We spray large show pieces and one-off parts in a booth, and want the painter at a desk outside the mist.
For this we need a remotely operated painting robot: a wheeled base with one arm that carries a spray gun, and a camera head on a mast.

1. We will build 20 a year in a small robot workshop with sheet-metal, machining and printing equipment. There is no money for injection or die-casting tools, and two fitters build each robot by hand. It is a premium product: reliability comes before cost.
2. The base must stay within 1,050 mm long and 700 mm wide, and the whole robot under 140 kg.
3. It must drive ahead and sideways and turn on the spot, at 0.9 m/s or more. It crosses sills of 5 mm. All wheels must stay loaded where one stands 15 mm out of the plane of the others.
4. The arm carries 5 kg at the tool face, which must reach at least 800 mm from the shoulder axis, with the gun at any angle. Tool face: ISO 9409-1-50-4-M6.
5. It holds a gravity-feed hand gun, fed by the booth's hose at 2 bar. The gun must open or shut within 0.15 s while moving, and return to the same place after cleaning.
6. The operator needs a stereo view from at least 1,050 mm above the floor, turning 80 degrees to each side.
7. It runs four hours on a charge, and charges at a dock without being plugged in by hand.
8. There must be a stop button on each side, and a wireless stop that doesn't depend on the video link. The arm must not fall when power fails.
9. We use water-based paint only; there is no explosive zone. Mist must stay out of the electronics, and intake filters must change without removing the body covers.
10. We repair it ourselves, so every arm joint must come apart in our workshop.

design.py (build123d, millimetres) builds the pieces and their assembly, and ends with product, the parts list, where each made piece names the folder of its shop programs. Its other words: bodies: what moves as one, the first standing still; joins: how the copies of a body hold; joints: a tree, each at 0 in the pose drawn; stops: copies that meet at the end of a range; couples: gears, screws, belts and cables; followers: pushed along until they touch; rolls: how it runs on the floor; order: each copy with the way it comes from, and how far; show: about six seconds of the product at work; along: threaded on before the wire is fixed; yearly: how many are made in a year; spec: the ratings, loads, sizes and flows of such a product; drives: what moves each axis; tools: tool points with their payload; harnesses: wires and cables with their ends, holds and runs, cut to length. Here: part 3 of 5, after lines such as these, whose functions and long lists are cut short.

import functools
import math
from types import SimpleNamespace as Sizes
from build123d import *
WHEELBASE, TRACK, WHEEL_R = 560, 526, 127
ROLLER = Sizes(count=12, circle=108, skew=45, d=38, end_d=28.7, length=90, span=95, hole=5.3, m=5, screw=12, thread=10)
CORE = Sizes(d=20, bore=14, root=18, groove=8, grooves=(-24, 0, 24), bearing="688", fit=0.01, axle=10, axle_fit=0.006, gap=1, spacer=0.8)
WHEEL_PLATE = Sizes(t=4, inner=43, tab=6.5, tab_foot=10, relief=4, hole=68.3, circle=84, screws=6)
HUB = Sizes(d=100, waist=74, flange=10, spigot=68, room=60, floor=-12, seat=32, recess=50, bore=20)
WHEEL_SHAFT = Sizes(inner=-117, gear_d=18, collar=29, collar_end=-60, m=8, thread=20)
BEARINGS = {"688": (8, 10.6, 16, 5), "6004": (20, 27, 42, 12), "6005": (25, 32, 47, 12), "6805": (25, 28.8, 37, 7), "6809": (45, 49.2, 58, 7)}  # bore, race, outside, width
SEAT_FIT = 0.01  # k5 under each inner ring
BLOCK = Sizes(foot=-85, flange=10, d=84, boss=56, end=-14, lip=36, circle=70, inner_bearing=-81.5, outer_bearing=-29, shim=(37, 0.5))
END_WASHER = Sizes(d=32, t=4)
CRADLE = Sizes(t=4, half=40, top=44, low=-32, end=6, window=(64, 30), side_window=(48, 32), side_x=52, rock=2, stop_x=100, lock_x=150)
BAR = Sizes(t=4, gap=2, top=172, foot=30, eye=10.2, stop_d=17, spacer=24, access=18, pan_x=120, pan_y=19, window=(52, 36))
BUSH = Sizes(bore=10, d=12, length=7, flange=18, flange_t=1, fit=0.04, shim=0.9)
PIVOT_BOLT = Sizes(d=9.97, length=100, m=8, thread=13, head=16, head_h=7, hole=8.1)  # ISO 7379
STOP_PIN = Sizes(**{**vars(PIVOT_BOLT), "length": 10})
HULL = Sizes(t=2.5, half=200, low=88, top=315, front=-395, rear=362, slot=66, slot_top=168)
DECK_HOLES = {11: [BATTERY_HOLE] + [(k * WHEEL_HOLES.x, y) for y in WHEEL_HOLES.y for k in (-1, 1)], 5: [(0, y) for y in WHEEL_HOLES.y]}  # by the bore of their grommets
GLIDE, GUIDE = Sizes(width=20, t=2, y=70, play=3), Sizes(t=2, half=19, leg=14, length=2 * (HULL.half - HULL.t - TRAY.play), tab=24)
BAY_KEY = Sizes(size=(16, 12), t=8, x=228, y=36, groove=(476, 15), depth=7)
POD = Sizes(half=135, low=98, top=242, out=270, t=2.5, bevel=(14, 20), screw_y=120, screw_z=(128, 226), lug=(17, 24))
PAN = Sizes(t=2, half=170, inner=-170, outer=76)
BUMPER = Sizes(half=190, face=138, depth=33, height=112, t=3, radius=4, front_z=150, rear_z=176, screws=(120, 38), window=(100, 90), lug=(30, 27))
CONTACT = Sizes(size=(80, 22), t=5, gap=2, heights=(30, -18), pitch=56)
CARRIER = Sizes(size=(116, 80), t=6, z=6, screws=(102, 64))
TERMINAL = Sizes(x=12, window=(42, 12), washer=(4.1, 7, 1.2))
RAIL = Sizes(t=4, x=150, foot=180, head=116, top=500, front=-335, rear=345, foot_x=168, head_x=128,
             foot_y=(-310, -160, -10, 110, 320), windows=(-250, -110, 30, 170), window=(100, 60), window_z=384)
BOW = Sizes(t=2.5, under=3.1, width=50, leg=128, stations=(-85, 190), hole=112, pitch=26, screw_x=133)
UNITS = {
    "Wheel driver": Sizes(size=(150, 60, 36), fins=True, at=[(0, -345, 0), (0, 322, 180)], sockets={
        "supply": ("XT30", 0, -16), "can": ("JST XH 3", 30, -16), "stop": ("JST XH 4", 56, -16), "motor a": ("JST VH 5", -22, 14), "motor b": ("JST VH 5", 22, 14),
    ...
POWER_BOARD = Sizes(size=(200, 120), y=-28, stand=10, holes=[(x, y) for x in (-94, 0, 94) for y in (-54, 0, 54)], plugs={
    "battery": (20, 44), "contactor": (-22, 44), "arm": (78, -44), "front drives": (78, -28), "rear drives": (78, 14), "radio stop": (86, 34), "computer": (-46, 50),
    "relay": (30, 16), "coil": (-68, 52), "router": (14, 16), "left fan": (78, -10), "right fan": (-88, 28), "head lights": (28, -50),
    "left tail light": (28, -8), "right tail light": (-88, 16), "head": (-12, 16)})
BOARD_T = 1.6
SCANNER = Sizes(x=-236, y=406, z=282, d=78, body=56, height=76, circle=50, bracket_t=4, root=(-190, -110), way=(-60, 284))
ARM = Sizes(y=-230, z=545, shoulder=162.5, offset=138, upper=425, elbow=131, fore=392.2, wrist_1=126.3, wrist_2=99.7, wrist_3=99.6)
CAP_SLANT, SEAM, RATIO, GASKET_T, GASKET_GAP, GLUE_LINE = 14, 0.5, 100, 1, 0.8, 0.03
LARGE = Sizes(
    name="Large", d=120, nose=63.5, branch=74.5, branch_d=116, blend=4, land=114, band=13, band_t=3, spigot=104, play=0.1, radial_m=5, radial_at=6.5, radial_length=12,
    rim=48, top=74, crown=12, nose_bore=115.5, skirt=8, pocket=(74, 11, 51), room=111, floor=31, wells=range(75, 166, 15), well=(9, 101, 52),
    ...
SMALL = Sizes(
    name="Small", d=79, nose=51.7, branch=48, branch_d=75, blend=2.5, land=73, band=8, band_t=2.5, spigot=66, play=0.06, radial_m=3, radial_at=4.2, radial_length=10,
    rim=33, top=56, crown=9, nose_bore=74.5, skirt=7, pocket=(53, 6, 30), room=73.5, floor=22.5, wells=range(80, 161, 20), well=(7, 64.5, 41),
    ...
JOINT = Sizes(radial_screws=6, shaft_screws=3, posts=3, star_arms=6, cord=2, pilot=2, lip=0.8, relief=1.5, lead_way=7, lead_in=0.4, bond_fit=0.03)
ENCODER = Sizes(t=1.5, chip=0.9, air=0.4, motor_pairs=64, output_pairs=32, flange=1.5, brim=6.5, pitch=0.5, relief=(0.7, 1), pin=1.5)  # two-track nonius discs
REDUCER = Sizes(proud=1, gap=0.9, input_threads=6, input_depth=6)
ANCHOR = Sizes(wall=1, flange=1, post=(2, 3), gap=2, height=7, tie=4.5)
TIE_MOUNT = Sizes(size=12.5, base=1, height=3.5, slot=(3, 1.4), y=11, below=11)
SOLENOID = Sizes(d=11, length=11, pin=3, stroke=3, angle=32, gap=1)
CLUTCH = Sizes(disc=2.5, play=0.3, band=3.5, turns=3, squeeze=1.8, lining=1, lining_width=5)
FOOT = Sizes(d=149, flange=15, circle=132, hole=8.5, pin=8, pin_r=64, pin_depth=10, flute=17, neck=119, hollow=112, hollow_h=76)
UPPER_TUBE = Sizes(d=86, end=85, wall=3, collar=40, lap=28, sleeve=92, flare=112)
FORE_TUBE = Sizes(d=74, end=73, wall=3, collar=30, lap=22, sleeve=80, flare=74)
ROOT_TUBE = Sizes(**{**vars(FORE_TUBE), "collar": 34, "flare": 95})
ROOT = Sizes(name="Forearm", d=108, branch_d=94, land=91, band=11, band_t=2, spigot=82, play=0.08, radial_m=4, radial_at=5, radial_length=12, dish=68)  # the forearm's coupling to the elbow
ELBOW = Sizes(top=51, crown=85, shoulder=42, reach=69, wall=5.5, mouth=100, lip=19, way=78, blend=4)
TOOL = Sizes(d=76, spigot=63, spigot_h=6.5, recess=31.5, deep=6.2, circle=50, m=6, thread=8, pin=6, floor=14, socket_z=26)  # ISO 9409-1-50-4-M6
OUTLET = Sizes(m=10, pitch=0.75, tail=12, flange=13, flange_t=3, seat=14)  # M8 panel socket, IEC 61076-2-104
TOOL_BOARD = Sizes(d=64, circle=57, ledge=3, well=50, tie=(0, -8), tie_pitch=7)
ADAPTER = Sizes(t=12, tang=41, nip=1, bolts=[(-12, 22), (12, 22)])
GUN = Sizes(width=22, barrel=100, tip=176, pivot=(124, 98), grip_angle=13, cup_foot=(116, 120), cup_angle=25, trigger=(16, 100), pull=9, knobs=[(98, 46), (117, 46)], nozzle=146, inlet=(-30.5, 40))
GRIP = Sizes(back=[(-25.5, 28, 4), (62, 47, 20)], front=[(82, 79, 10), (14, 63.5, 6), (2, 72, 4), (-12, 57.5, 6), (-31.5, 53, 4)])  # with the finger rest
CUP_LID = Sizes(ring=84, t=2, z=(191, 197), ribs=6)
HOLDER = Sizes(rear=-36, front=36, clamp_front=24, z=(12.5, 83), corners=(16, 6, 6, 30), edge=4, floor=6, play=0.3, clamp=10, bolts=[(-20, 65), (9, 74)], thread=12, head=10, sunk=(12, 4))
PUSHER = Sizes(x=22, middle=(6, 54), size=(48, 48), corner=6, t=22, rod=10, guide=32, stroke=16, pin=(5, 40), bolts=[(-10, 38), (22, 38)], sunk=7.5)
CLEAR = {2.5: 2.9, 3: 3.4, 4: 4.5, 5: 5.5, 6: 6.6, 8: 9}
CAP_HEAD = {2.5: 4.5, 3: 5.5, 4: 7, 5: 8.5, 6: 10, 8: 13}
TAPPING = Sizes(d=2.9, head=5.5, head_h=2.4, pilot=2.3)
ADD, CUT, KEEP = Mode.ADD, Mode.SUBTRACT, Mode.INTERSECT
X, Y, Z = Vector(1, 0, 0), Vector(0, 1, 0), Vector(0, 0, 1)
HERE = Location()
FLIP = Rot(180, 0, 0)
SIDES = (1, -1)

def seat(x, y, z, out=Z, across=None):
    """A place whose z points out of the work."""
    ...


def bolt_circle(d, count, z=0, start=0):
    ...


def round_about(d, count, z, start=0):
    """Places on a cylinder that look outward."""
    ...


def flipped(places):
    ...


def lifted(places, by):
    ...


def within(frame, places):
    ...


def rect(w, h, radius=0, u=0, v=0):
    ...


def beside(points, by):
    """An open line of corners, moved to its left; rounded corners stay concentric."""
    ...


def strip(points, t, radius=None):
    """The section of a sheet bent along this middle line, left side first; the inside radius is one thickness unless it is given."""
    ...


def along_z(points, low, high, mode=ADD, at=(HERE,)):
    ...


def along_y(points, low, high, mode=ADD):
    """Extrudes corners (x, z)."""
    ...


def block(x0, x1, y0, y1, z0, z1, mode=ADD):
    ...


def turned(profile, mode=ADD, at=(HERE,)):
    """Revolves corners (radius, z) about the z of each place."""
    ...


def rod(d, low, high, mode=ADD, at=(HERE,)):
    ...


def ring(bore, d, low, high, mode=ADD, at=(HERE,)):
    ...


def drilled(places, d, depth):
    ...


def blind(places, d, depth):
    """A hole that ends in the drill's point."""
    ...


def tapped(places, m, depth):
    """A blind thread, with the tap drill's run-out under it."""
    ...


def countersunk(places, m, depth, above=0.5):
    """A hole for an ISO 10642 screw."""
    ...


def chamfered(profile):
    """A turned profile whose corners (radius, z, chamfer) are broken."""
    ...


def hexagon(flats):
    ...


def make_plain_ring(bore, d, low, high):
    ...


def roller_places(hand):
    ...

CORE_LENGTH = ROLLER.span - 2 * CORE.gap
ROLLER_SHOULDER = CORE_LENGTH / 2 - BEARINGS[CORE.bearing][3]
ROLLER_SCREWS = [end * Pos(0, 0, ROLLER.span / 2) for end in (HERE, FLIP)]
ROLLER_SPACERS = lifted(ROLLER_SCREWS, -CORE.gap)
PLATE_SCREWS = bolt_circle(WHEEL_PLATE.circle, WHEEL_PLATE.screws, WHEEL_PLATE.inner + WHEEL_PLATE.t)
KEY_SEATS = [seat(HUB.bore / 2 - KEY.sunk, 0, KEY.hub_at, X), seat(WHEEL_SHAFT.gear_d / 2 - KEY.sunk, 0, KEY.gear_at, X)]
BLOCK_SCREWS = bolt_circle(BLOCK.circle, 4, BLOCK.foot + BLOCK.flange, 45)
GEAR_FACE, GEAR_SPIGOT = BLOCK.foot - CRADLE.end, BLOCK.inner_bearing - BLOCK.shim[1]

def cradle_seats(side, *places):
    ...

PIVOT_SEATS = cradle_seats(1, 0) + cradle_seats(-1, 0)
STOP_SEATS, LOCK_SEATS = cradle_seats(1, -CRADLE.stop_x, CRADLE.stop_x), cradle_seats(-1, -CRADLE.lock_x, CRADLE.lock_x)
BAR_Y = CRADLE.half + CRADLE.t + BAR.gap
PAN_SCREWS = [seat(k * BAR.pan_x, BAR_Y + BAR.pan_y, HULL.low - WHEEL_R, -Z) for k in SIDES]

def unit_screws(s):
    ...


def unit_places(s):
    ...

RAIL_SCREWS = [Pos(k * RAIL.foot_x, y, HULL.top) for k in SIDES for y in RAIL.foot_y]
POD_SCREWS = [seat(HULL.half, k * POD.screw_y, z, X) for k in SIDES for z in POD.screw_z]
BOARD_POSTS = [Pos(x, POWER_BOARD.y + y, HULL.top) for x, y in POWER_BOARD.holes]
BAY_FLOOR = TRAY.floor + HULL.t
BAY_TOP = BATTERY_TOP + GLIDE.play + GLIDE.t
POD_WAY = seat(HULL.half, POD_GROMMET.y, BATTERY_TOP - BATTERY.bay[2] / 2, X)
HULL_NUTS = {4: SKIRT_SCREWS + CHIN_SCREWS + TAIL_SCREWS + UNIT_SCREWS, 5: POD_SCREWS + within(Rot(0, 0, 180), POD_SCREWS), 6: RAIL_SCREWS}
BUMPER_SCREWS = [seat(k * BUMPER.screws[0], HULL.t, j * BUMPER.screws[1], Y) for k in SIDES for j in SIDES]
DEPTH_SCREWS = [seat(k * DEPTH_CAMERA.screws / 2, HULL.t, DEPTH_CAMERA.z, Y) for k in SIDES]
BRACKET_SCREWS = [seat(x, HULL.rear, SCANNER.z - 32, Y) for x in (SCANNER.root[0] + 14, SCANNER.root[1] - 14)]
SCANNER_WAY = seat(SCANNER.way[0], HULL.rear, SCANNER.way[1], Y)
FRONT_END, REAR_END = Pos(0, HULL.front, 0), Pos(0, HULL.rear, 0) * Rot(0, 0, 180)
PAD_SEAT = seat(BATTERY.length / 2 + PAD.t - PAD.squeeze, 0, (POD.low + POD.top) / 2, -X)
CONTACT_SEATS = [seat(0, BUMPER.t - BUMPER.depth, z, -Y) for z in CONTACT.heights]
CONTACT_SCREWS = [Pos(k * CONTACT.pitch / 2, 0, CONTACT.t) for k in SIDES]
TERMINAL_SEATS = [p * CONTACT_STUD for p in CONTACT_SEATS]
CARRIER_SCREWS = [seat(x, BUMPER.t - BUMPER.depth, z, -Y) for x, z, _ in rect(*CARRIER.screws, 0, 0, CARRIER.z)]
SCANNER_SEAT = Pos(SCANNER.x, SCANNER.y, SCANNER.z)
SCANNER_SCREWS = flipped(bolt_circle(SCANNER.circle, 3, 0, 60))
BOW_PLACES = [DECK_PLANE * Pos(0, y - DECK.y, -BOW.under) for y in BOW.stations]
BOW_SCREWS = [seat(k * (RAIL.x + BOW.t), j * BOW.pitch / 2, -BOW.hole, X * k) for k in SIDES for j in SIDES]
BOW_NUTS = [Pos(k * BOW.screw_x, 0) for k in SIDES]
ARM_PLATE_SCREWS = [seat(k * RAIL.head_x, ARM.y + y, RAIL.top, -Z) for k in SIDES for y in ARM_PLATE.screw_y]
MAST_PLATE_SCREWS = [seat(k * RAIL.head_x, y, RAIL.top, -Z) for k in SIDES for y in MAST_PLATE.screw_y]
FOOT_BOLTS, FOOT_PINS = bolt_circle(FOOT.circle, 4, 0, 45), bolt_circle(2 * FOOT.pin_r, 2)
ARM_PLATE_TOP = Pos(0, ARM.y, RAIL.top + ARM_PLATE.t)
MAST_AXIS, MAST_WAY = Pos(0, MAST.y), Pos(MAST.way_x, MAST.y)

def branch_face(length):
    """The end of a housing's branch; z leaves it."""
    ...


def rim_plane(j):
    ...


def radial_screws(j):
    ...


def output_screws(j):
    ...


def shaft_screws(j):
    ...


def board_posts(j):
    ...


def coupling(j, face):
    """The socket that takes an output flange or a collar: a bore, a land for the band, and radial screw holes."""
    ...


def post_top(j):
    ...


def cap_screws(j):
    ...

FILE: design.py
def make_cap(j):
    r, wall = j.d / 2, 2.2
    dome = [(r, j.floor), (r, j.top - 2, j.crown), (r / 2, j.top, j.d), (0, j.top)]
    with BuildPart() as cap:
        turned([(0, j.floor), *dome])
        with BuildPart(mode=CUT):
            turned([(0, j.floor), *beside(dome, wall)])
            for post in board_posts(j):
                along_z(rect(20, 9, 4.4, 5.5), post_top(j), j.top, CUT, [post])
        split(bisect_by=Plane(rim_plane(j)).offset(GASKET_GAP), keep=Keep.TOP)
        drilled(cap_screws(j), CLEAR[j.post_m], j.cap_length)
        rod(CAP_HEAD[j.post_m] + 0.8, 0, j.crown, CUT, cap_screws(j))
    return cap.part


def make_gasket(j):
    stretch = 1 / math.cos(math.radians(CAP_SLANT))
    with BuildPart() as gasket:
        along_z(rect(j.d * stretch - 0.6, j.d - 0.6, j.d / 2 - 0.3), 0, GASKET_T)
        along_z(rect(j.room * stretch, j.room, j.room / 2), 0, GASKET_T, CUT)
    return gasket.part


def make_band(j):
    """A self-adhesive rubber strip that hides the radial screws."""
    bore = j.land + 2 * GLUE_LINE
    return make_plain_ring(bore, bore + 2 * j.band_t, -j.band, 0)


def reducer_seat(j):
    """A reducer's own frame: its flange lies on z = 0, and its output looks up."""
    return Pos(0, 0, j.seat) * FLIP


def output_threads(j):
    return bolt_circle(j.out_circle, j.gear_screws, j.seat - j.face)


def input_threads(j):
    return flipped(bolt_circle(j.input_circle, REDUCER.input_threads, j.seat - j.input))


def make_reducer_case(j):
    s, low = REDUCER, j.seat - j.gear_end
    with BuildPart() as case:
        rod(j.gear_d, low, j.seat - j.face - s.proud)
        chamfer(case.edges().filter_by(GeomType.CIRCLE), 0.8)
        rod(j.gear_flange, 0, j.gear_flange_t)
        rod(CLEAR[j.gear_m], 0, j.gear_flange_t, CUT, bolt_circle(j.gear_circle, j.gear_screws))
        ring(j.gear_d - 0.8, j.gear_d + 2, 0.8 * low, 0.8 * low + 0.5, CUT)  # joint of the input cover
        rod(0.07 * j.gear_d, 0, 2, CUT, bolt_circle(0.86 * j.gear_d, 6, low, 30))  # its sunk screws
        rod(j.out_d + s.gap, 2, j.seat - j.face, CUT)
        rod(j.shaft + s.gap, low, 2, CUT)
    return case.part


def make_reducer_output(j):
    face = j.seat - j.face
    with BuildPart() as output:
        rod(j.out_d, 2.3, face)
        chamfer(output.edges().filter_by(GeomType.CIRCLE), 0.5)
        rod(j.gear_m, -1.5 * j.gear_m, 0, CUT, output_threads(j))
        rod(j.shaft + 5, face - 1, face, CUT)  # seat of the shaft's seal
        rod(j.shaft + REDUCER.gap, 0, face, CUT)
    return output.part


def make_wave_generator(j):
    s, low = REDUCER, j.seat - j.input
    with BuildPart() as shaft:
        ring(j.bore, j.shaft, low, j.seat - j.face + s.proud)
        ring(j.bore, j.input_d, low, j.seat - j.gear_end - 0.4)
        rod(j.input_m, -s.input_depth, 0, CUT, input_threads(j))
        chamfer(shaft.faces().sort_by(Axis.Z)[-1].edges(), 0.5)
    return shaft.part


def make_stator(j):
    with BuildPart() as stator:
        ring(j.air, j.stator, j.shoulder - j.stack, j.shoulder)
        turned(rect((j.stator - j.air) / 2 - 3.3, j.stack + 2 * j.coil, 1.2, (j.stator + j.air) / 4 - 0.35, j.shoulder - j.stack / 2))  # end windings
    return stator.part


def make_rotor(j):
    return make_plain_ring(j.rotor, j.air - 1.2, j.shoulder - j.stack - 1, j.shoulder + 3)


def shaft_end(j):
    """The journal stands above the unsqueezed clutch stack, so it guides linings, star and disc before the spring is touched."""
    return j.star + j.star_t + CLUTCH.lining + JOINT.pilot


def motor_shaft_profile(j):
    low, land, journal = j.input - JOINT.pilot, j.shoulder - j.stack - 1, (BEARINGS[j.bearing][0] + SEAT_FIT) / 2
    rotor, collar, step = j.rotor / 2 - 0.02, j.rotor / 2 + 2, min(journal + 1.5, j.rotor / 2 - 0.1)
    return chamfered([(j.input_d / 2 + 0.01, low, 0.3), (collar, low, 0.3), (collar, land), (rotor, land), (rotor, j.shoulder + 3), (step, j.shoulder + 4), (step, j.wall),
                      (journal, j.wall), (journal, shaft_end(j), 0.3), (j.bore / 2, shaft_end(j)), (j.bore / 2, j.input), (j.input_d / 2 + 0.01, j.input)])


def make_motor_shaft(j):
    with BuildPart() as shaft:
        turned(motor_shaft_profile(j))
        rod(j.input_hole, 0, shaft_end(j) - j.input, CUT, shaft_screws(j))
    return shaft.part


def make_brake_star(j):
    """A spring nips it between two bronze linings, so that it slips when the pin catches a running motor."""
    root, tip = j.star_r
    with BuildPart() as star:
        ring(BEARINGS[j.bearing][0] + CLUTCH.play, 2 * root, j.star, j.star + j.star_t)
        along_z(rect(tip - root + 4, 5, 1.5, (tip + root) / 2 - 2), j.star, j.star + j.star_t, ADD, bolt_circle(0, JOINT.star_arms))
    return star.part


def make_clutch_lining(j):
    journal = BEARINGS[j.bearing][0]
    return make_plain_ring(journal + CLUTCH.play, journal + 2 * CLUTCH.lining_width, 0, CLUTCH.lining)


def ring_top(j):
    return j.floor + j.stand - ENCODER.chip - ENCODER.air


def ring_seat(j):
    return ring_top(j) - ENCODER.t


def disc_screws(j):
    return lifted(shaft_screws(j), shaft_end(j) + CLUTCH.disc - j.input)


def clutch_disc_profile(j):
    """A recess centres it on the shaft, and a spigot centres the motor's encoder ring on it."""
    journal, end, shelf, bore = BEARINGS[j.bearing][0] / 2, shaft_end(j), ring_seat(j), j.tube[1] / 2 + 0.3
    low, spigot, rim = end - JOINT.pilot, j.ring[0] / 2 - GLUE_LINE, j.ring[1] / 2
    return chamfered([(journal + 0.02, low, 0.2), (journal + CLUTCH.lining_width, low), (rim, shelf - 2.5), (rim, shelf), (spigot, shelf), (spigot, shelf + 1), (spigot - 1, shelf + 1),
                      (spigot - 1, end + CLUTCH.disc), (bore, end + CLUTCH.disc), (bore, end), (journal + 0.02, end)])


def make_clutch_disc(j):
    with BuildPart() as disc:
        turned(clutch_disc_profile(j))
        if j.input_head == "Cap":
            drilled(disc_screws(j), CLEAR[j.input_m], CLUTCH.disc)
        else:
            countersunk(disc_screws(j), j.input_m, CLUTCH.disc)
    return disc.part


def clutch_spring_sizes(j):
    """Bore, outside and working height: it stands on the bearing's inner ring."""
    journal, _, _, width = BEARINGS[j.bearing]
    return journal + 0.5, journal + 0.5 + 2 * CLUTCH.band, round(j.star - CLUTCH.lining - j.wall - width, 1)


def clutch_force(j):
    """230 N on the large joint and 62 N on the small; a joint's "spring" gives its strip, its waves and their factor."""
    (bore, outside, _), (t, waves, factor) = clutch_spring_sizes(j), j.spring
    return round(200000 * CLUTCH.band * t ** 3 * waves ** 4 / (factor * ((bore + outside) / 2) ** 3 * CLUTCH.turns) * outside / bore * CLUTCH.squeeze)


def make_clutch_spring(j):
    (bore, outside, height), (t, waves, _) = clutch_spring_sizes(j), j.spring
    low, pitch = j.star - CLUTCH.lining - height, (height - t) / (CLUTCH.turns - 1)
    with BuildPart() as spring:
        ring(bore, outside, 0, t, ADD, [Pos(0, 0, low + k * pitch) for k in range(CLUTCH.turns)])
        crests = [p for k in range(CLUTCH.turns - 1) for p in bolt_circle((bore + outside) / 2, waves, low + k * pitch, 180 / waves * k)]
        along_z(rect(CLUTCH.band - 0.5, 2), t, pitch, ADD, crests)
    return spring.part


def make_solenoid_coil():
    s = SOLENOID
    with BuildPart() as coil:
        rod(s.d, 0, s.length)
        rod(s.pin + 2.1, 1, 5 + s.stroke, CUT)
        rod(s.pin + 0.1, 1, s.length, CUT)
    return coil.part


def make_brake_pin():
    with BuildPart() as pin:
        rod(SOLENOID.pin + 2, 1, 5)
        rod(SOLENOID.pin, 1, SOLENOID.length + 0.3)
    return pin.part


def make_motor_ring(j):
    return make_plain_ring(*j.ring, ring_seat(j), ring_top(j))


def make_output_ring(j):
    return make_plain_ring(*j.out_ring, ring_seat(j), ring_top(j))


def encoder_hub_profile(j, bore):
    low, rim, spigot = ring_seat(j) - ENCODER.flange, (j.out_ring[1] + ENCODER.brim) / 2, j.out_ring[0] / 2 - GLUE_LINE
    return chamfered([(bore / 2, low), (rim, low), (rim, ring_seat(j)), (spigot, ring_seat(j)), (spigot, ring_top(j), 0.2), (bore / 2, ring_top(j))])


def spanner_holes(j):
    return bolt_circle(j.out_ring[1] + 2.5, 2, ring_seat(j))


def make_encoder_hub(j):
    """It unscrews from the cable tube with the output ring on it, so the joint can be opened."""
    with BuildPart() as hub:
        turned(encoder_hub_profile(j, j.tube_m))
        drilled(spanner_holes(j), ENCODER.pin, ENCODER.flange)
    return hub.part


def seal_z(j):
    return j.skirt - j.nose - 3.5


def seal_root(j):
    return j.nose_bore - 1.75 * JOINT.cord


def output_flange_profile(j):
    end, top, spigot, rim, groove = -j.nose - j.band, j.skirt - j.nose, (j.spigot - j.play) / 2, j.nose_bore / 2 - 0.3, seal_z(j)
    case, pilot, shaft, lip, relief = j.gear_d / 2 + 0.5, j.out_d / 2 + 0.02, j.shaft / 2 + 1, j.face + JOINT.lip, j.face - JOINT.relief
    return chamfered([(j.dish / 2, end, 0.5), (spigot, end, 0.5), (spigot, -j.nose), (rim, -j.nose), (rim, groove - 1.3), (seal_root(j) / 2, groove - 1.3),
                      (seal_root(j) / 2, groove + 1.3), (rim, groove + 1.3), (rim, top, 0.5), (case, top), (case, lip), (pilot, lip), (pilot, j.face),
                      (shaft, j.face), (shaft, relief), (j.tube[1] / 2, relief), (j.tube[1] / 2, j.face - j.web, 0.3), (j.dish / 2, j.face - j.web)])


def make_output_flange(j):
    with BuildPart() as flange:
        turned(output_flange_profile(j))
        rod(CLEAR[j.gear_m], 0, j.web, CUT, output_screws(j))
        thread = drilled if j is LARGE else tapped  # the small flange's threads end in its web
        thread(within(Pos(0, 0, -j.nose), radial_screws(j)), j.radial_m, (j.land - j.dish) / 2 + 0.5)
    return flange.part


def make_joint_seal(j):
    with BuildPart() as seal:
        Torus((seal_root(j) + JOINT.cord) / 2, JOINT.cord / 2)
    return seal.part


def cable_tube_profile(j):
    bore, r, collar, top = j.tube[0] / 2, j.tube[1] / 2 - 0.03, j.face - j.web, ring_top(j)
    neck, root = ring_seat(j) - ENCODER.flange, (j.tube_m - ENCODER.relief[0]) / 2
    thread = neck + ENCODER.relief[1]
    return chamfered([(bore, collar - 1.5, 0.8), (r + 2, collar - 1.5, 0.3), (r + 2, collar), (r, collar), (r, neck), (root, neck), (root, thread),
                      (j.tube_m / 2, thread), (j.tube_m / 2, top), (bore, top, 0.5)])


def make_cable_tube(j):
    with BuildPart() as tube:
        turned(cable_tube_profile(j))
    return tube.part


def make_drive_board(j):
    with BuildPart() as board:
        ring(j.tube_m, 2 * j.board_r, 0, BOARD_T)
        block(j.board_flat, j.d, -j.d, j.d, 0, BOARD_T, CUT)  # the wires come up past this edge
        rod(j.post_m + 0.2, 0, BOARD_T, CUT, board_posts(j))
    return board.part


def make_wire_anchor(j):
    """It lines the board's hole. The bus is tied to its post, on the axis, so the twist reaches neither an edge nor the plug."""
    s, hole = ANCHOR, j.tube_m - 0.3
    with BuildPart() as anchor:
        ring(hole - 2 * s.wall, hole, 0.2 - BOARD_T, 0)
        ring(hole - 2 * s.wall, hole + 2 * s.wall, 0, s.flange)
        along_y([(s.gap, -1), (hole / 2 - 0.5, -1), (hole / 2 - 0.5, s.flange), (s.gap + s.post[0], s.flange), (s.gap + s.post[0], s.height), (s.gap, s.height)], -s.post[1] / 2, s.post[1] / 2)
    return anchor.part


def tie_mount_seat(j):
    """On the floor of a housing's wire pocket."""
    return seat(j.pocket[2], TIE_MOUNT.y, j.floor - TIE_MOUNT.below, X, Z)


def make_tie_mount():
    s = TIE_MOUNT
    with BuildPart() as mount:
        along_z(rect(s.size, s.size, 1), 0, s.base)
        along_z(rect(s.slot[0] + 3, 3), s.base, s.height)
        along_z(rect(s.slot[0], s.size), s.base, s.base + s.slot[1], CUT)
    return mount.part


# ======== Arm links
FOOT_H = ARM.shoulder - LARGE.nose


def arm_foot_profile():
    j = LARGE
    return chamfered([(FOOT.hollow / 2, 0, 0.5), (FOOT.d / 2, 0, 0.5), (FOOT.d / 2, FOOT.flange), (FOOT.neck / 2, FOOT_H - j.band), (j.land / 2, FOOT_H - j.band),
                      (j.land / 2, FOOT_H), (j.spigot / 2, FOOT_H, 0.4), (j.spigot / 2, FOOT.hollow_h + 4), (FOOT.hollow / 2, FOOT.hollow_h)])


def foot_flute():
    return rect(3 * FOOT.flute, FOOT.flute, FOOT.flute / 2, FOOT.flute + 1)


def make_arm_foot():
    with BuildPart() as foot:
        turned(arm_foot_profile())
        along_z(foot_flute(), FOOT.flange, FOOT_H, CUT, FOOT_BOLTS)
        rod(FOOT.hole, 0, FOOT.flange, CUT, FOOT_BOLTS)
        blind(flipped(FOOT_PINS), FOOT.pin + 0.1, FOOT.pin_depth)
        countersunk(within(Pos(0, 0, FOOT_H), radial_screws(LARGE)), LARGE.radial_m, 6)
    return foot.part


def tube_screws(t, z):
    return round_about(t.sleeve, 4, z, 45)


def collar_profile(j, t):
    """Its spigot goes into a branch below z = 0; a tube is bonded and screwed into its other end."""
    spigot, floor = (j.spigot - j.play) / 2, t.collar - t.lap
    bore = min(j.dish, t.d - 2 * t.wall) / 2
    return chamfered([(bore, -j.band, 0.5), (spigot, -j.band, 0.5), (spigot, 0), (t.flare / 2, 0), (t.flare / 2, 3), (t.sleeve / 2, t.collar / 2), (t.sleeve / 2, t.collar, 1.5),
                      (t.end / 2 + 0.05, t.collar, 0.4), (t.end / 2 + 0.05, floor), (bore, floor)])


def make_collar(j, t):
    with BuildPart() as collar:
        turned(collar_profile(j, t))
        drilled(radial_screws(j), j.radial_m, j.land / 4)
        countersunk(tube_screws(t, t.collar - 8), 3, 5)
    return collar.part


UPPER_LENGTH = ARM.upper - 2 * (LARGE.branch + UPPER_TUBE.collar - UPPER_TUBE.lap)
FORE_START = ELBOW.reach + ROOT_TUBE.collar - ROOT_TUBE.lap
FORE_LENGTH = ARM.fore - SMALL.branch - FORE_TUBE.collar + FORE_TUBE.lap - FORE_START


def link_screws(t, length):
    return tube_screws(t, t.lap - 8) + tube_screws(t, length - t.lap + 8)


def link_tube_profile(t, length):
    """Both ends are turned true for their sockets."""
    end = [(t.d / 2 - t.wall, 0), (t.end / 2, 0, 0.5), (t.end / 2, t.lap), (t.d / 2, t.lap + 0.5)]
    return chamfered([*end, *((r, length - z, *c) for r, z, *c in end[::-1])])


def make_link_tube(t, length):
    with BuildPart() as tube:
        turned(link_tube_profile(t, length))
        drilled(link_screws(t, length), 3, 8)
    return tube.part


ELBOW_FACE = Pos(0, 0, LARGE.nose - ARM.elbow) * FLIP
ELBOW_MOUTH = branch_face(ELBOW.reach)


def elbow_barrel(inset, start):
    """As wide as a large joint's branch, with a round shoulder and a domed end."""
    s, r = ELBOW, LARGE.branch_d / 2 - inset
    with BuildSketch(Plane.XZ, mode=Mode.PRIVATE) as section:
        with BuildLine():
            dome = CenterArc((0, s.top - s.crown), s.crown - inset, 90, math.degrees(math.asin(r / (s.crown - inset))))
            Polyline(dome @ 0, (0, start), (-r, start), dome @ 1)
        make_face()
        fillet(section.vertices().sort_by_distance(dome @ 1)[0], s.shoulder - inset)
    return Solid.revolve(section.sketch.face(), 360, Axis.Z)


def elbow_body():
    with BuildPart() as body:
        add(elbow_barrel(0, ELBOW_FACE.position.Z))
        rod(ROOT.branch_d, -ELBOW.reach, 0, ADD, [ELBOW_MOUTH * Rot(0, 0, 180)])
        fillet(body.edges().filter_by(GeomType.BSPLINE), ELBOW.blend)
    return body.part


def elbow_hollow(prints=0):
    """The sand core, with its prints."""
    s = ELBOW
    with BuildPart() as hollow:
        add(elbow_barrel(s.wall, ELBOW_FACE.position.Z + s.lip))
        rod(s.mouth, -s.lip, prints, ADD, [ELBOW_FACE])
        rod(s.way, -s.reach, prints, ADD, [ELBOW_MOUTH])
    return hollow.part


def make_elbow():
    with BuildPart() as elbow:
        add(elbow_body())
        add(elbow_hollow(), mode=CUT)
        coupling(LARGE, ELBOW_FACE)
        coupling(ROOT, ELBOW_MOUTH)
    return elbow.part


TOOL_LENGTH = ARM.wrist_3 - SMALL.nose
TOOL_SCREWS, TOOL_PIN = bolt_circle(TOOL.circle, 4, 0, 45), Pos(0, TOOL.circle / 2)
TOOL_BACK = Pos(0, 0, -TOOL_LENGTH) * FLIP
TOOL_SOCKET = seat(0, TOOL.d / 2 - 1, -TOOL.socket_z, Y)

TOOL_BOARD_SEAT, TOOL_BOARD_SCREWS = seat(0, 0, -TOOL.floor - TOOL_BOARD.ledge, -Z, -Y), bolt_circle(TOOL_BOARD.circle, 3)


def tool_flange_profile():
    s, j, ledge = TOOL, SMALL, TOOL_BOARD_SEAT.position.Z
    return chamfered([(0, -s.floor), (TOOL_BOARD.well / 2, -s.floor), (TOOL_BOARD.well / 2, ledge), (j.spigot / 2, ledge),
                      (j.spigot / 2, -TOOL_LENGTH, 0.4), (j.land / 2, -TOOL_LENGTH), (j.land / 2, j.band - TOOL_LENGTH), (s.d / 2, j.band - TOOL_LENGTH),
                      (s.d / 2, -s.spigot_h, 2), (s.spigot / 2, -s.spigot_h), (s.spigot / 2, 0, 1), (s.recess / 2, 0, 1), (s.recess / 2, -s.deep), (0, -s.deep)])


def make_tool_flange():
    with BuildPart() as flange:
        turned(tool_flange_profile())
        tapped(TOOL_SCREWS, TOOL.m, TOOL.thread)
        drilled([TOOL_PIN], TOOL.pin, TOOL.deep)
        blind([TOOL_PIN], TOOL.pin - 0.1, TOOL.deep + 0.8)
        countersunk(within(TOOL_BACK, radial_screws(SMALL)), SMALL.radial_m, 5, above=1)
        tapped(within(TOOL_BOARD_SEAT, TOOL_BOARD_SCREWS), 2.5, 6)
        rod(OUTLET.seat, 0, 2, CUT, [TOOL_SOCKET])
        drilled([TOOL_SOCKET], OUTLET.m, 6)
    return flange.part


def make_tool_socket():
    with BuildPart() as outlet:
        rod(OUTLET.m, -OUTLET.tail, 0)
        rod(OUTLET.flange, 0, OUTLET.flange_t)
    return outlet.part


def make_tool_board():
    with BuildPart() as board:
        rod(TOOL_BOARD.d, 0, BOARD_T)
        rod(2.7, 0, BOARD_T, CUT, TOOL_BOARD_SCREWS)
        rod(3.2, 0, BOARD_T, CUT, within(Pos(*TOOL_BOARD.tie), bolt_circle(TOOL_BOARD.tie_pitch, 2)))  # for a cable tie
    return board.part


def make_large_cap():
    return make_cap(LARGE)


def make_large_gasket():
    return make_gasket(LARGE)


def make_large_band():
    return make_band(LARGE)


def make_large_output_flange():
    return make_output_flange(LARGE)


def make_large_cable_tube():
    return make_cable_tube(LARGE)


def make_large_motor_shaft():
    return make_motor_shaft(LARGE)


def make_large_brake_star():
    return make_brake_star(LARGE)


def make_large_clutch_disc():
    return make_clutch_disc(LARGE)


def make_large_clutch_lining():
    return make_clutch_lining(LARGE)


def make_large_encoder_hub():
    return make_encoder_hub(LARGE)


def make_large_wire_anchor():
    return make_wire_anchor(LARGE)


def make_large_drive_board():
    return make_drive_board(LARGE)


def make_small_cap():
    return make_cap(SMALL)


def make_small_gasket():
    return make_gasket(SMALL)


def make_small_band():
    return make_band(SMALL)


def make_small_output_flange():
    return make_output_flange(SMALL)


def make_small_cable_tube():
    return make_cable_tube(SMALL)


def make_small_motor_shaft():
    return make_motor_shaft(SMALL)


def make_small_brake_star():
    return make_brake_star(SMALL)


def make_small_clutch_disc():
    return make_clutch_disc(SMALL)


def make_small_clutch_lining():
    return make_clutch_lining(SMALL)


def make_small_encoder_hub():
    return make_encoder_hub(SMALL)


def make_small_wire_anchor():
    return make_wire_anchor(SMALL)


def make_small_drive_board():
    return make_drive_board(SMALL)


def make_upper_arm_collar():
    return make_collar(LARGE, UPPER_TUBE)


def make_forearm_collar():
    return make_collar(SMALL, FORE_TUBE)


def make_elbow_collar():
    return make_collar(ROOT, ROOT_TUBE)


def make_forearm_band():
    return make_band(ROOT)


def make_upper_arm_tube():
    return make_link_tube(UPPER_TUBE, UPPER_LENGTH)


def make_forearm_tube():
    return make_link_tube(FORE_TUBE, FORE_LENGTH)


# ======== Gun
def gun_seats(points, y):
    return [seat(x, y, z, Y) for x, z in points]


def gun_adapter_profile():
    return chamfered([(0, -4), (TOOL.recess / 2 - 0.02, -4, 0.5), (TOOL.recess / 2 - 0.02, 0), (TOOL.spigot / 2, 0, 0.5), (TOOL.spigot / 2, ADAPTER.tang, 0.5), (0, ADAPTER.tang)])


GUN_OUTLINE = [*GRIP.back, (84, 46, 5), (131, 46, 8), (134, 104, 10), (114, 128), (86, 128), *GRIP.front]
TANG_FACES = (ADAPTER.nip - GUN.width / 2, GUN.width / 2)
PUSHER_SEAT = GUN.width / 2 + HOLDER.floor
CRADLE_FACE, CLAMP_FACE = PUSHER_SEAT + PUSHER.t, -GUN.width / 2 - HOLDER.clamp
CRADLE_SCREWS, CLAMP_SCREWS = gun_seats(ADAPTER.bolts, CRADLE_FACE), flipped(gun_seats(ADAPTER.bolts + HOLDER.bolts, CLAMP_FACE))
PUSHER_AXIS = Pos(PUSHER.x, PUSHER_SEAT + PUSHER.t / 2, PUSHER.middle[1] + PUSHER.size[1] / 2)
FINGER = seat(PUSHER.x, PUSHER_AXIS.position.Y + PUSHER.rod / 2, GUN.trigger[1] + PUSHER.pin[0] / 2, -Y)


def grip_seat():
    """What is taken off the tang: all beyond the line of the grip's back."""
    (x0, z0, _), (x1, z1, _) = GRIP.back
    line = [(x, z0 + (x - x0) * (z1 - z0) / (x1 - x0)) for x in (-TOOL.d / 2 - 5, TOOL.d / 2 + 5)]
    return line + [(x, z + TOOL.d / 2) for x, z in line[::-1]]


def make_gun_adapter():
    """The back of the grip lies on its sloping tang."""
    with BuildPart() as adapter:
        turned(gun_adapter_profile())
        for y in TANG_FACES:
            block(-TOOL.d, TOOL.d, y, math.copysign(TOOL.d, y), ADAPTER.t, ADAPTER.tang, CUT)
        along_y(grip_seat(), -GUN.width, GUN.width, CUT)
        rod(CLEAR[6], 0, ADAPTER.t, CUT, TOOL_SCREWS)
        rod(11, 5.5, ADAPTER.t, CUT, TOOL_SCREWS)
        rod(TOOL.pin + 0.1, 0, ADAPTER.t, CUT, [TOOL_PIN])
        drilled(gun_seats(ADAPTER.bolts, GUN.width / 2), 5, GUN.width)
    return adapter.part


def jaw_outline():
    """The jaw stands before the grip and takes the finger rest in its notch, so the gun goes back to the same place after cleaning."""
    (x, z, _), *face = beside(GRIP.front, -HOLDER.play)[1:]
    rear, top = HOLDER.rear - 2, HOLDER.z[1] + 2
    return [(x, z, 2), *face, (rear, face[-1][1]), (rear, top), (x, top)]


def pusher_pockets():
    """Outline and floor of the actuator's pocket, and of the slot for its rod."""
    s, (x, y, z) = PUSHER, PUSHER_AXIS.position
    return [(rect(*(side + 2 * HOLDER.play for side in s.size), s.corner + HOLDER.play, *s.middle), PUSHER_SEAT), (rect(s.rod + 2, 3 * s.rod, 5.5, x, z), y - s.rod / 2 - 1)]


def holder_outline(front=HOLDER.front):
    low, high = HOLDER.z
    return [(*corner, r) for corner, r in zip([(HOLDER.rear, low), (front, low), (front, high), (HOLDER.rear, high)], HOLDER.corners)]


def holder_half(shape, inner, outer, screws, sunk):
    """A block with rounded edges and sunk screws."""
    with BuildPart(mode=Mode.PRIVATE) as half:
        along_y(shape, *sorted((inner, outer)))
        fillet(half.edges().filter_by_position(Axis.Y, outer - 0.1, outer + 0.1), HOLDER.edge)
        drilled(screws, CLEAR[5], abs(outer - inner))
        drilled(screws, HOLDER.head, sunk)
    add(half.part)


def make_gun_cradle():
    """It is screwed to the tang, lies against one side of the grip, and houses the actuator."""
    with BuildPart() as cradle:
        holder_half(holder_outline(), TANG_FACES[1], CRADLE_FACE, CRADLE_SCREWS, HOLDER.sunk[0])
        with BuildPart():
            along_y(jaw_outline(), *TANG_FACES)
            along_y(holder_outline(), *TANG_FACES, KEEP)
        for pocket, floor in pusher_pockets():
            along_y(pocket, floor, CRADLE_FACE, CUT)
        drilled(gun_seats(PUSHER.bolts, PUSHER_SEAT), 4, HOLDER.floor)
        tapped(flipped(gun_seats(HOLDER.bolts, TANG_FACES[0])), 5, HOLDER.thread)
    return cradle.part


def make_gun_clamp():
    """It bears on the grip alone; four screws draw it down."""
    with BuildPart() as clamp:
        holder_half(holder_outline(HOLDER.clamp_front), -GUN.width / 2, CLAMP_FACE, CLAMP_SCREWS, HOLDER.sunk[1])
    return clamp.part


BARREL = Pos(GUN.barrel, 0, 0)
CUP_AXIS = Pos(GUN.cup_foot[0], 0, GUN.cup_foot[1]) * Rot(0, 90 + GUN.cup_angle, 0)
AIR_INLET = Pos(GUN.inlet[0], 0, GUN.inlet[1]) * Rot(0, -90 - GUN.grip_angle, 0)
KNOB_SEATS = [seat(x, 0, z, -Z) for x, z in GUN.knobs]


def make_gun_body():
    half = GUN.width / 2
    with BuildPart() as body:
        along_y(GUN_OUTLINE, -half, half)
        fillet(body.faces().filter_by(Axis.Y).edges(), 3)
        along_y(strip([(128, 76), (146, 68), (146, 48), (138, 40)], 5), -3, 3)  # hook
        rod(34, 108, GUN.nozzle + 8, ADD, [BARREL])
        rod(18, -6, 0, ADD, [AIR_INLET])
        rod(20, -8, 24, ADD, [CUP_AXIS])
        rod(5, -half - 3, half + 3, ADD, gun_seats([GUN.pivot], 0))
        rod(8, -18, 24, CUT, [CUP_AXIS])  # paint way
        rod(16, 14, 24, CUT, [CUP_AXIS])  # M16 x 1.5
        rod(8, 122, GUN.nozzle + 8, CUT, [BARREL])
        drilled([AIR_INLET], 12, 8)
        drilled(KNOB_SEATS, 8, 8)
        drilled([AIR_INLET], 5, 125)  # air way up the grip and along the barrel
        rod(4, 66, GUN.nozzle + 8, CUT, [BARREL * Pos(-10, 0)])
    return body.part


def make_air_cap():
    with BuildPart() as cap:
        turned([(17, 0), (20, 0, 1), (20, 16, 2), (13, 18), (6, 22), (0.7, 22), (4, 12), (13, 11), (13, 8), (17, 8)], ADD, [BARREL * Pos(0, 0, GUN.nozzle)])
        along_z(rect(9, 7, 2), 160, GUN.tip, ADD, [BARREL * Pos(0, 12 * k) for k in SIDES])  # horns
    return cap.part


def make_gun_knob():
    with BuildPart() as knob:
        turned([(0, -7), (4, -7), (4, 0), (5, 0), (5, 4), (8.5, 4, 1), (8.5, 18, 2), (0, 18)])
    return knob.part


def make_air_inlet():
    with BuildPart() as inlet:
        along_z(hexagon(15), 0, 9)
        rod(13.2, 9, 20)  # G1/4, for a hose from the booth's air at 2 bar; the robot carries none
        rod(12, -7, 0)
        rod(5, -7, 20, CUT)
    return inlet.part


def make_paint_cup():
    wall = [(10, 24), (12, 44, 10), (44, 88, 30), (51, 186)]
    with BuildPart() as cup:
        turned(wall + [(49, 186), *beside(wall, 2)[-2:0:-1], (4, 24), (4, 15), (8, 15), (8, 24)])
    return cup.part


def make_cup_lid():
    s = CUP_LID
    with BuildPart() as lid:
        turned([(1, 192), (47, 189), (47, 186), (51.2, 186), (51.2, 176), (54, 176), (54, 191, 3), (10, 195), (9, 206, 2), (1, 206)])
        ring(s.ring - 2 * s.t, s.ring, *s.z)
        along_z(rect(s.ring / 2 - 9, s.t), *s.z, ADD, bolt_circle(s.ring / 2 + 7, s.ribs))
    return lid.part


def make_trigger():
    (x, z), (end, face), half = GUN.pivot, GUN.trigger, GUN.width / 2
    with BuildPart() as trigger:
        along_y([(x + 7, z - 7, 5), (x + 7, z + 7, 5), (66, face + 4), (66, z - 7)], -half - 2.5, half + 2.5)
        block(74, x + 8, -half - 0.2, half + 0.2, z - 8, z + 8, CUT)
        along_y([(68, face - 6), (68, face), (end, face, 2), (end, face - 6, 2)], -8, 8)
        rod(5.1, -half - 3, half + 3, CUT, gun_seats([GUN.pivot], 0))
    return trigger.part


def make_pusher_case():
    s, screws = PUSHER, gun_seats(PUSHER.bolts, CRADLE_FACE)
    with BuildPart() as case:
        along_y(rect(*s.size, s.corner, *s.middle), PUSHER_SEAT, CRADLE_FACE)
        drilled([PUSHER_AXIS], s.rod + 0.1, s.guide)
        drilled(screws, CLEAR[4], s.t)
        drilled(screws, CAP_HEAD[4] + 1, s.sunk)
    return case.part


def make_pusher_rod():
    """It is drawn run out; a pin through its eye lies across the trigger and pulls it."""
    s = PUSHER
    with BuildPart() as plunger:
        end = FINGER.position.Z - PUSHER_AXIS.position.Z + s.pin[0] + 1
        turned([(0, s.stroke - s.guide), (s.rod / 2, s.stroke - s.guide), (s.rod / 2, end, 1.5), (0, end)], ADD, [PUSHER_AXIS])
        rod(s.pin[0], -s.rod, 2 * s.rod, CUT, [FINGER])
    return plunger.part


# ======== Where each copy sits, what it moves with, and when it goes in
PLACES, BODIES = {}, {"chassis": []}
JOINS, JOINTS, STOPS, COUPLES, DRIVES = [], [], [], [], []
SCREW_KINDS = {"Cap": "ISO4762", "Button": "ISO7380", "Countersunk": "ISO10642"}
SCREWS = {}  # all that go into metal without a locknut are set in medium threadlocker


def point(place, x=0, y=0, z=0):
    return [round(v, 3) for v in (place * Pos(x, y, z)).position]


def heading(place, axis=Z):
    return [round(v, 7) for v in (place * Pos(axis)).position - place.position]


def put(piece, place, body):
    PLACES.setdefault(piece, []).append(place)
    BODIES.setdefault(body, []).append(f"{piece}-{len(PLACES[piece])}")
    return BODIES[body][-1]


def join(how, base, *others):
    JOINS.extend([other, base, how] for other in others)


def hinge(name, on, moves, place, axis=Z, **more):
    JOINTS.append({"name": name, "type": "hinge", "on": on, "moves": moves, "at": point(place), "axis": heading(place, axis), **more})


class Bench:
    """The steps that build one group. Places and ways are given in its frame."""

    def __init__(self, name, body, frame=HERE, steps=None):
        self.name, self.body, self.frame, self.steps = name, body, frame, [] if steps is None else steps

    def at(self, frame, body=None):
        return Bench(self.name, body or self.body, frame, self.steps)

    def step(self, copies, way=None, **more):
        """way: the move that takes them out again, or a list of such moves."""
        if isinstance(way, list):
            more["path"] = [heading(self.frame, move) for move in way]
        elif way is not None:
            more.update({"from": heading(self.frame, way.normalized()), "travel": round(way.length)})
        self.steps.append({"put": copies, **more})

    def fit(self, piece, place=HERE, way=None, body=None, **more):
        return self.fit_all(piece, [place], way, body, **more)[0]

    def fit_all(self, piece, places, way=None, body=None, **more):
        copies = [put(piece, self.frame * p, body or self.body) for p in places]
        self.step(copies, way, **more)
        return copies

    def unit(self, parts, place=HERE, way=None):
        """The parts (piece, body) of one bought unit."""
        copies = [put(piece, self.frame * place, body or self.body) for piece, body in parts]
        self.step(copies, way)
        return copies

    def bearing(self, size, place, way, inner, outer):
        return self.unit([(f"Bearing {size} inner ring", inner), (f"Bearing {size} outer ring", outer)], place, way)

    def push(self, piece, places, travel, body=None, via=()):
        """Each copy comes in along its own z; via lists the moves that clear what stands in line with it."""
        ways = {}
        for p in places:
            ways.setdefault(tuple(heading(p)), []).append(p)
        return [copy for way, alike in ways.items() for copy in self.fit_all(piece, alike, [Vector(way) * travel, *via] if via else Vector(way) * travel, body)]

    def screw(self, kind, m, length, places, above=0, body=None, via=()):
        piece = f"{kind} screw M{m}x{length}"
        SCREWS[piece] = (SCREW_KINDS[kind], m, length)
        return self.push(piece, lifted(places, above), length + 10, body, via)

    def tapping(self, places, above=0, length=9.5):
        piece = f"Tapping screw {TAPPING.d}x{length}"
        SCREWS[piece] = ("TAPPING", TAPPING.d, length)
        return self.push(piece, lifted(places, above), length + 10)

    def clinch(self, host, m, places, t, via=()):
        """Nuts are pressed into the far face of a sheet; their serrated shanks lock in it."""
        join("press", host, *self.push(f"Clinch nut M{m}", flipped(lifted(places, -t)), 10, via=via))

    def take(self, group, way):
        self.steps.append({"group": group.name, "steps": group.steps})
        self.step(["@" + group.name], way)


line = Bench("robot", "chassis")
AXLES = {"front": Pos(0, -WHEELBASE / 2, WHEEL_R), "rear": Pos(0, WHEELBASE / 2, WHEEL_R)}
OUTWARD = {"front": -1, "rear": 1}
HALF_TURNS = [HERE, Rot(0, 0, 180)]
HANDS = {1: "left", -1: "right"}
FRONT_BUMPER, REAR_BUMPER = FRONT_END * Pos(0, 0, BUMPER.front_z), REAR_END * Pos(0, 0, BUMPER.rear_z)
TYRES = []


def build_chassis():
    hull = line.fit("Hull")
    for m, places in HULL_NUTS.items():
        line.clinch(hull, m, places, HULL.t, [Z * -HULL.top])
    panels = line.fit("Front panel", FRONT_END, Y * -40), line.fit("Rear panel", REAR_END, Y * 40)
    join("weld", hull, *panels)
    line.clinch(panels[0], 5, flipped(lifted(within(FRONT_BUMPER, BUMPER_SCREWS), -HULL.t)), HULL.t, [Z * -HULL.top])
    line.clinch(panels[1], 5, flipped(lifted(within(REAR_BUMPER, BUMPER_SCREWS), -HULL.t)) + BRACKET_SCREWS, HULL.t, [Z * -HULL.top])
    bay = Bench("battery bay", "chassis")
    tray = bay.fit("Battery tray")
    join("weld", tray, bay.fit("Battery key", Pos(BAY_KEY.x, BAY_KEY.y, BAY_FLOOR), Z * 20))
    join("weld", hull, line.fit("Battery guide", way=[Z * -30, X * 420]), tray)
    line.take(bay, X * 480)
    for end, axle in AXLES.items():
        for side, turn in zip(SIDES, HALF_TURNS):
            angle = Bench(f"{end} {'outer' if side == OUTWARD[end] else 'inner'} bar", "chassis", axle * turn)
            bar = angle.fit("Axle bar")
            angle.clinch(bar, 5, PAN_SCREWS, BAR.t)
            if side != OUTWARD[end]:
                join("weld", bar, *angle.push("Nut M8", [seat(0, BAR_Y + BAR.t, 0, Y)], 20))
            line.take(angle, Z * -100)
            join("weld", hull, bar)  # MIG, stitched; a jig pin and spacer set each pair of bars
    front = line.at(FRONT_END)
    front.fit("Depth camera", way=Y * -40)
    front.screw("Button", 3, 8, DEPTH_SCREWS)
    line.push("Grommet", [SCANNER_WAY], 20)
    line.push("Pod grommet", [POD_WAY], 60)


def corner(end, side):
    return AXLES[end] * seat(side * TRACK / 2, 0, 0, X * side, Z)


def build_axle(end):
    body = "rear axle" if end == "rear" else "chassis"
    axle = Bench(f"{end} axle", body, AXLES[end])
    cradle = axle.fit("Axle cradle")
    join("weld", cradle, *axle.push("Nut M8", flipped(lifted(STOP_SEATS if end == "rear" else LOCK_SEATS, -CRADLE.t)), 10, via=[Z * -60]))
    join("weld", cradle, *(axle.at(corner(end, side)).fit("Cradle end", way=Z * 30) for side in SIDES))
    for side in SIDES:
        wheel, hub = f"{end} {HANDS[side]} wheel", axle.at(corner(end, side))
        motor = hub.unit([("Wheel gearmotor", body), ("Wheel gearmotor output", wheel)], way=[Z * -10, X * -100])
        shaft = Bench(f"{wheel} shaft", wheel, hub.frame)
        spindle = shaft.fit("Wheel shaft")
        for size, z, way in (("6005", BLOCK.inner_bearing, -60), ("6004", BLOCK.outer_bearing, 80)):
            join("press", spindle, shaft.bearing(size, Pos(0, 0, z), Z * way, wheel, body)[0])
        shaft.push("Key", KEY_SEATS[1:], 20)
        hub.fit("Bearing shim", Pos(0, 0, GEAR_SPIGOT), Z * 20)  # picked so that the block seats on the cradle's end and the shaft keeps up to 0.1 of end play
        hub.take(shaft, Z * 60)
        hub.fit("Bearing block", way=Z * 130)
        hub.screw("Cap", 5, 25, BLOCK_SCREWS)
        hinge(wheel, body, wheel, hub.frame, Z * side)
        DRIVES.append({"joint": wheel, "by": motor, "rated": 17, "peak": 45, "speed": 480, "brake": True})  # 0.64 N m x 30 x 0.9
    join("press", cradle, *axle.push("Axle bush", PIVOT_SEATS, 20))
    mount = line.at(AXLES[end], body)
    mount.take(axle, Z * -140)
    mount.fit_all("Axle shim", lifted(PIVOT_SEATS, BAR.gap - BUSH.shim), Z * -100, "chassis")  # peeled to leave 0.1 on each side
    mount.push("Pivot bolt", lifted(cradle_seats(OUTWARD[end], 0), BAR.gap + BAR.t), 190, "chassis")
    if end == "front":
        mount.fit_all("Axle spacer", LOCK_SEATS, Z * -100)
        mount.screw("Cap", PIVOT_BOLT.m, 16, LOCK_SEATS, BAR.gap + BAR.t, via=[Y * -80])
    else:
        pins = mount.push("Stop pin", lifted(STOP_SEATS, STOP_PIN.length), 80)
        STOPS.extend({"joint": "axle rock", "at": k * CRADLE.rock, "between": [pin, "Axle bar-3"]} for k, pin in zip(SIDES, pins))


def build_wheel(end, side):
    name, hand = f"{end} {HANDS[side]} wheel", side if end == "front" else -side
    plate = "Wheel plate right" if hand > 0 else "Wheel plate left"
    wheel = Bench(name, name, corner(end, side))
    wheel.fit("Wheel hub")
    for face in (HERE, FLIP):
        wheel.push(plate, [face], 40)
        wheel.screw("Button", 5, 12, within(face, PLATE_SCREWS))
    tyres = []
    for k, place in enumerate(within(wheel.frame, roller_places(hand)), 1):
        roller = Bench(f"{name} roller {k}", f"{name} roller {k}", place)
        core, tyre = roller.fit("Roller core"), roller.fit("Roller tyre", way=Z * 100)  # the tyre is moulded on its core
        join("overmould", core, tyre)
        first = roller.bearing(CORE.bearing, Pos(0, 0, -CORE_LENGTH / 2), Z * -20, name, roller.body)
        axle = roller.fit("Roller axle", way=Z * 100, body=name)
        second = roller.bearing(CORE.bearing, Pos(0, 0, ROLLER_SHOULDER), Z * 20, name, roller.body)
        for host, rings in zip((axle, core), zip(first, second)):
            join("press", host, *rings)
        roller.push("Roller spacer", ROLLER_SPACERS, 10, name)  # they pass the roller's thrust from the inner rings to the tabs
        tyres.append(tyre)
        wheel.at(place).take(roller, X * 50)
        wheel.at(place).screw("Button", ROLLER.m, ROLLER.screw, ROLLER_SCREWS, WHEEL_PLATE.t)
        hinge(roller.name, name, roller.name, place)
    hub = line.at(wheel.frame, name)
    hub.fit("Hub spacer", way=Z * 60)
    hub.push("Key", KEY_SEATS[:1], 20)
    hub.take(wheel, Z * 100)
    hub.fit("End washer", Pos(0, 0, HUB.seat), Z * 30)
    hub.screw("Cap", WHEEL_SHAFT.m, 20, [Pos(0, 0, HUB.seat + END_WASHER.t)])
    TYRES.append([name, *tyres])


def weld_bumper(end, frame):
    bumper = Bench(f"{end} bumper", "chassis", frame)
    join("weld", bumper.fit(f"{end.title()} bumper"), *bumper.push("Bumper rib", [HERE, Rot(0, 180, 0)], 40))  # TIG from outside, dressed flush
    return bumper


def build_lower_body():
    bumper = weld_bumper("front", FRONT_BUMPER)
    bumper.fit("Contact carrier", way=Y * 40)
    bumper.screw("Countersunk", 3, 10, CARRIER_SCREWS, BUMPER.t)
    bumper.push("Charge contact", CONTACT_SEATS, 20)
    bumper.screw("Button", 4, 10, [p * q * FLIP for p in CONTACT_SEATS for q in CONTACT_SCREWS], CONTACT.t + CARRIER.t)
    bumper.push("Spring washer M4", TERMINAL_SEATS, 20)
    bumper.screw("Button", 4, 6, TERMINAL_SEATS, TERMINAL.washer[2])
    line.take(bumper, Y * -60)
    line.take(weld_bumper("rear", REAR_BUMPER), Y * 60)
    line.screw("Button", 5, 10, flipped(within(FRONT_BUMPER, BUMPER_SCREWS) + within(REAR_BUMPER, BUMPER_SCREWS)), HULL.t + BUMPER.t)


def close_hull():
    """Once the last cable is through the deck."""
    for bore, holes in DECK_HOLES.items():
        line.push(f"Deck grommet {bore}", [Pos(x, y, HULL.top) for x, y in holes], 20)
    for axle, turn in zip(AXLES.values(), HALF_TURNS[::-1]):
        under = line.at(axle * turn)
        under.fit("Belly pan", way=Z * -40)
        under.screw("Button", 5, 8, PAN_SCREWS + within(HALF_TURNS[1], PAN_SCREWS), PAN.t)


def build_battery():
    join("glue", "Battery tray-1", *line.fit_all("Glide strip", [Pos(0, k * GLIDE.y, BAY_FLOOR) for k in SIDES], [Z * 10, X * 520]))
    join("glue", "Battery guide-1", line.fit("Top glide strip", Pos(0, 0, BAY_TOP - GLIDE.t), [Z * -10, X * 520]))
    line.fit("Battery", Pos(0, 0, BAY_FLOOR + GLIDE.t), [X * 456, Z * 10, X * 60])
    for side, turn in zip(SIDES, HALF_TURNS):
        pod = Bench(f"{HANDS[side]} pod", "chassis", turn)
        wrap, stop = pod.fit("Battery pod"), pod.fit("Battery stop", way=X * -80)
        join("weld", wrap, stop, pod.fit("Pod end right", way=Y * 40), pod.fit("Pod end left", way=Y * -40))  # TIG; the outer seams are dressed flush
        join("glue", stop, *pod.push("Battery pad", [PAD_SEAT], 80))
        line.at(turn).take(pod, X * 90)
        line.at(turn).screw("Button", 5, 10, POD_SCREWS, POD.t)


def build_electrics():
    for name, unit in UNITS.items():
        line.push(name, unit_places(unit), 100)
        line.screw("Button", 4, 8, [p * q for p in unit_places(unit) for q in unit_screws(unit)])
    line.push("Standoff M3x10", BOARD_POSTS, 20)
    line.fit("Power board", Pos(0, POWER_BOARD.y, HULL.top + POWER_BOARD.stand), Z * 100)
    line.screw("Button", 3, 6, BOARD_POSTS, POWER_BOARD.stand + BOARD_T)


def build_scanner():
    scanner = Bench("scanner", "chassis")
    scanner.fit("Scanner bracket")
    scanner.unit([("Scanner", None), ("Scanner hood", None)], SCANNER_SEAT, Z * 30)
    scanner.screw("Button", 4, 10, within(SCANNER_SEAT, SCANNER_SCREWS), SCANNER.bracket_t)
    line.take(scanner, Y * 60)
    line.screw("Button", 5, 10, BRACKET_SCREWS, SCANNER.bracket_t)


def build_frame():
    mast = Bench("mast", "chassis")
    plate, tube = mast.fit("Mast plate"), mast.fit("Mast tube", MAST_AXIS, Z * 20)
    join("weld", tube, plate, mast.fit("Mast cap", way=Z * 20))  # TIG fillets
    frame = Bench("frame", "chassis")
    frame.fit("Arm plate", ARM_PLATE_TOP)
    for side in SIDES:
        frame.fit(f"Frame rail {HANDS[side]}", way=Z * -30)
    frame.screw("Cap", 6, 16, ARM_PLATE_SCREWS, RAIL.t)
    frame.take(mast, Z * 30)
    frame.screw("Cap", 6, 12, MAST_PLATE_SCREWS, RAIL.t)
    line.take(frame, Z * 150)
    line.screw("Cap", 6, 12, RAIL_SCREWS, RAIL.t)
    for k, place in enumerate(BOW_PLACES, 1):
        bow = Bench(f"bow {k}", "chassis", place)
        bow.clinch(bow.fit("Deck bow"), 4, BOW_NUTS, BOW.t)
        line.at(place).take(bow, Z * 120)
    line.screw("Button", 4, 8, [p * q for p in BOW_PLACES for q in BOW_SCREWS])
    plinth = line.at(ARM_PLATE_TOP)
    join("press", "Arm plate-1", *plinth.push("Dowel 8x50", lifted(FOOT_PINS, -12), 30))
    plinth.fit("Arm riser", way=Z * 60)
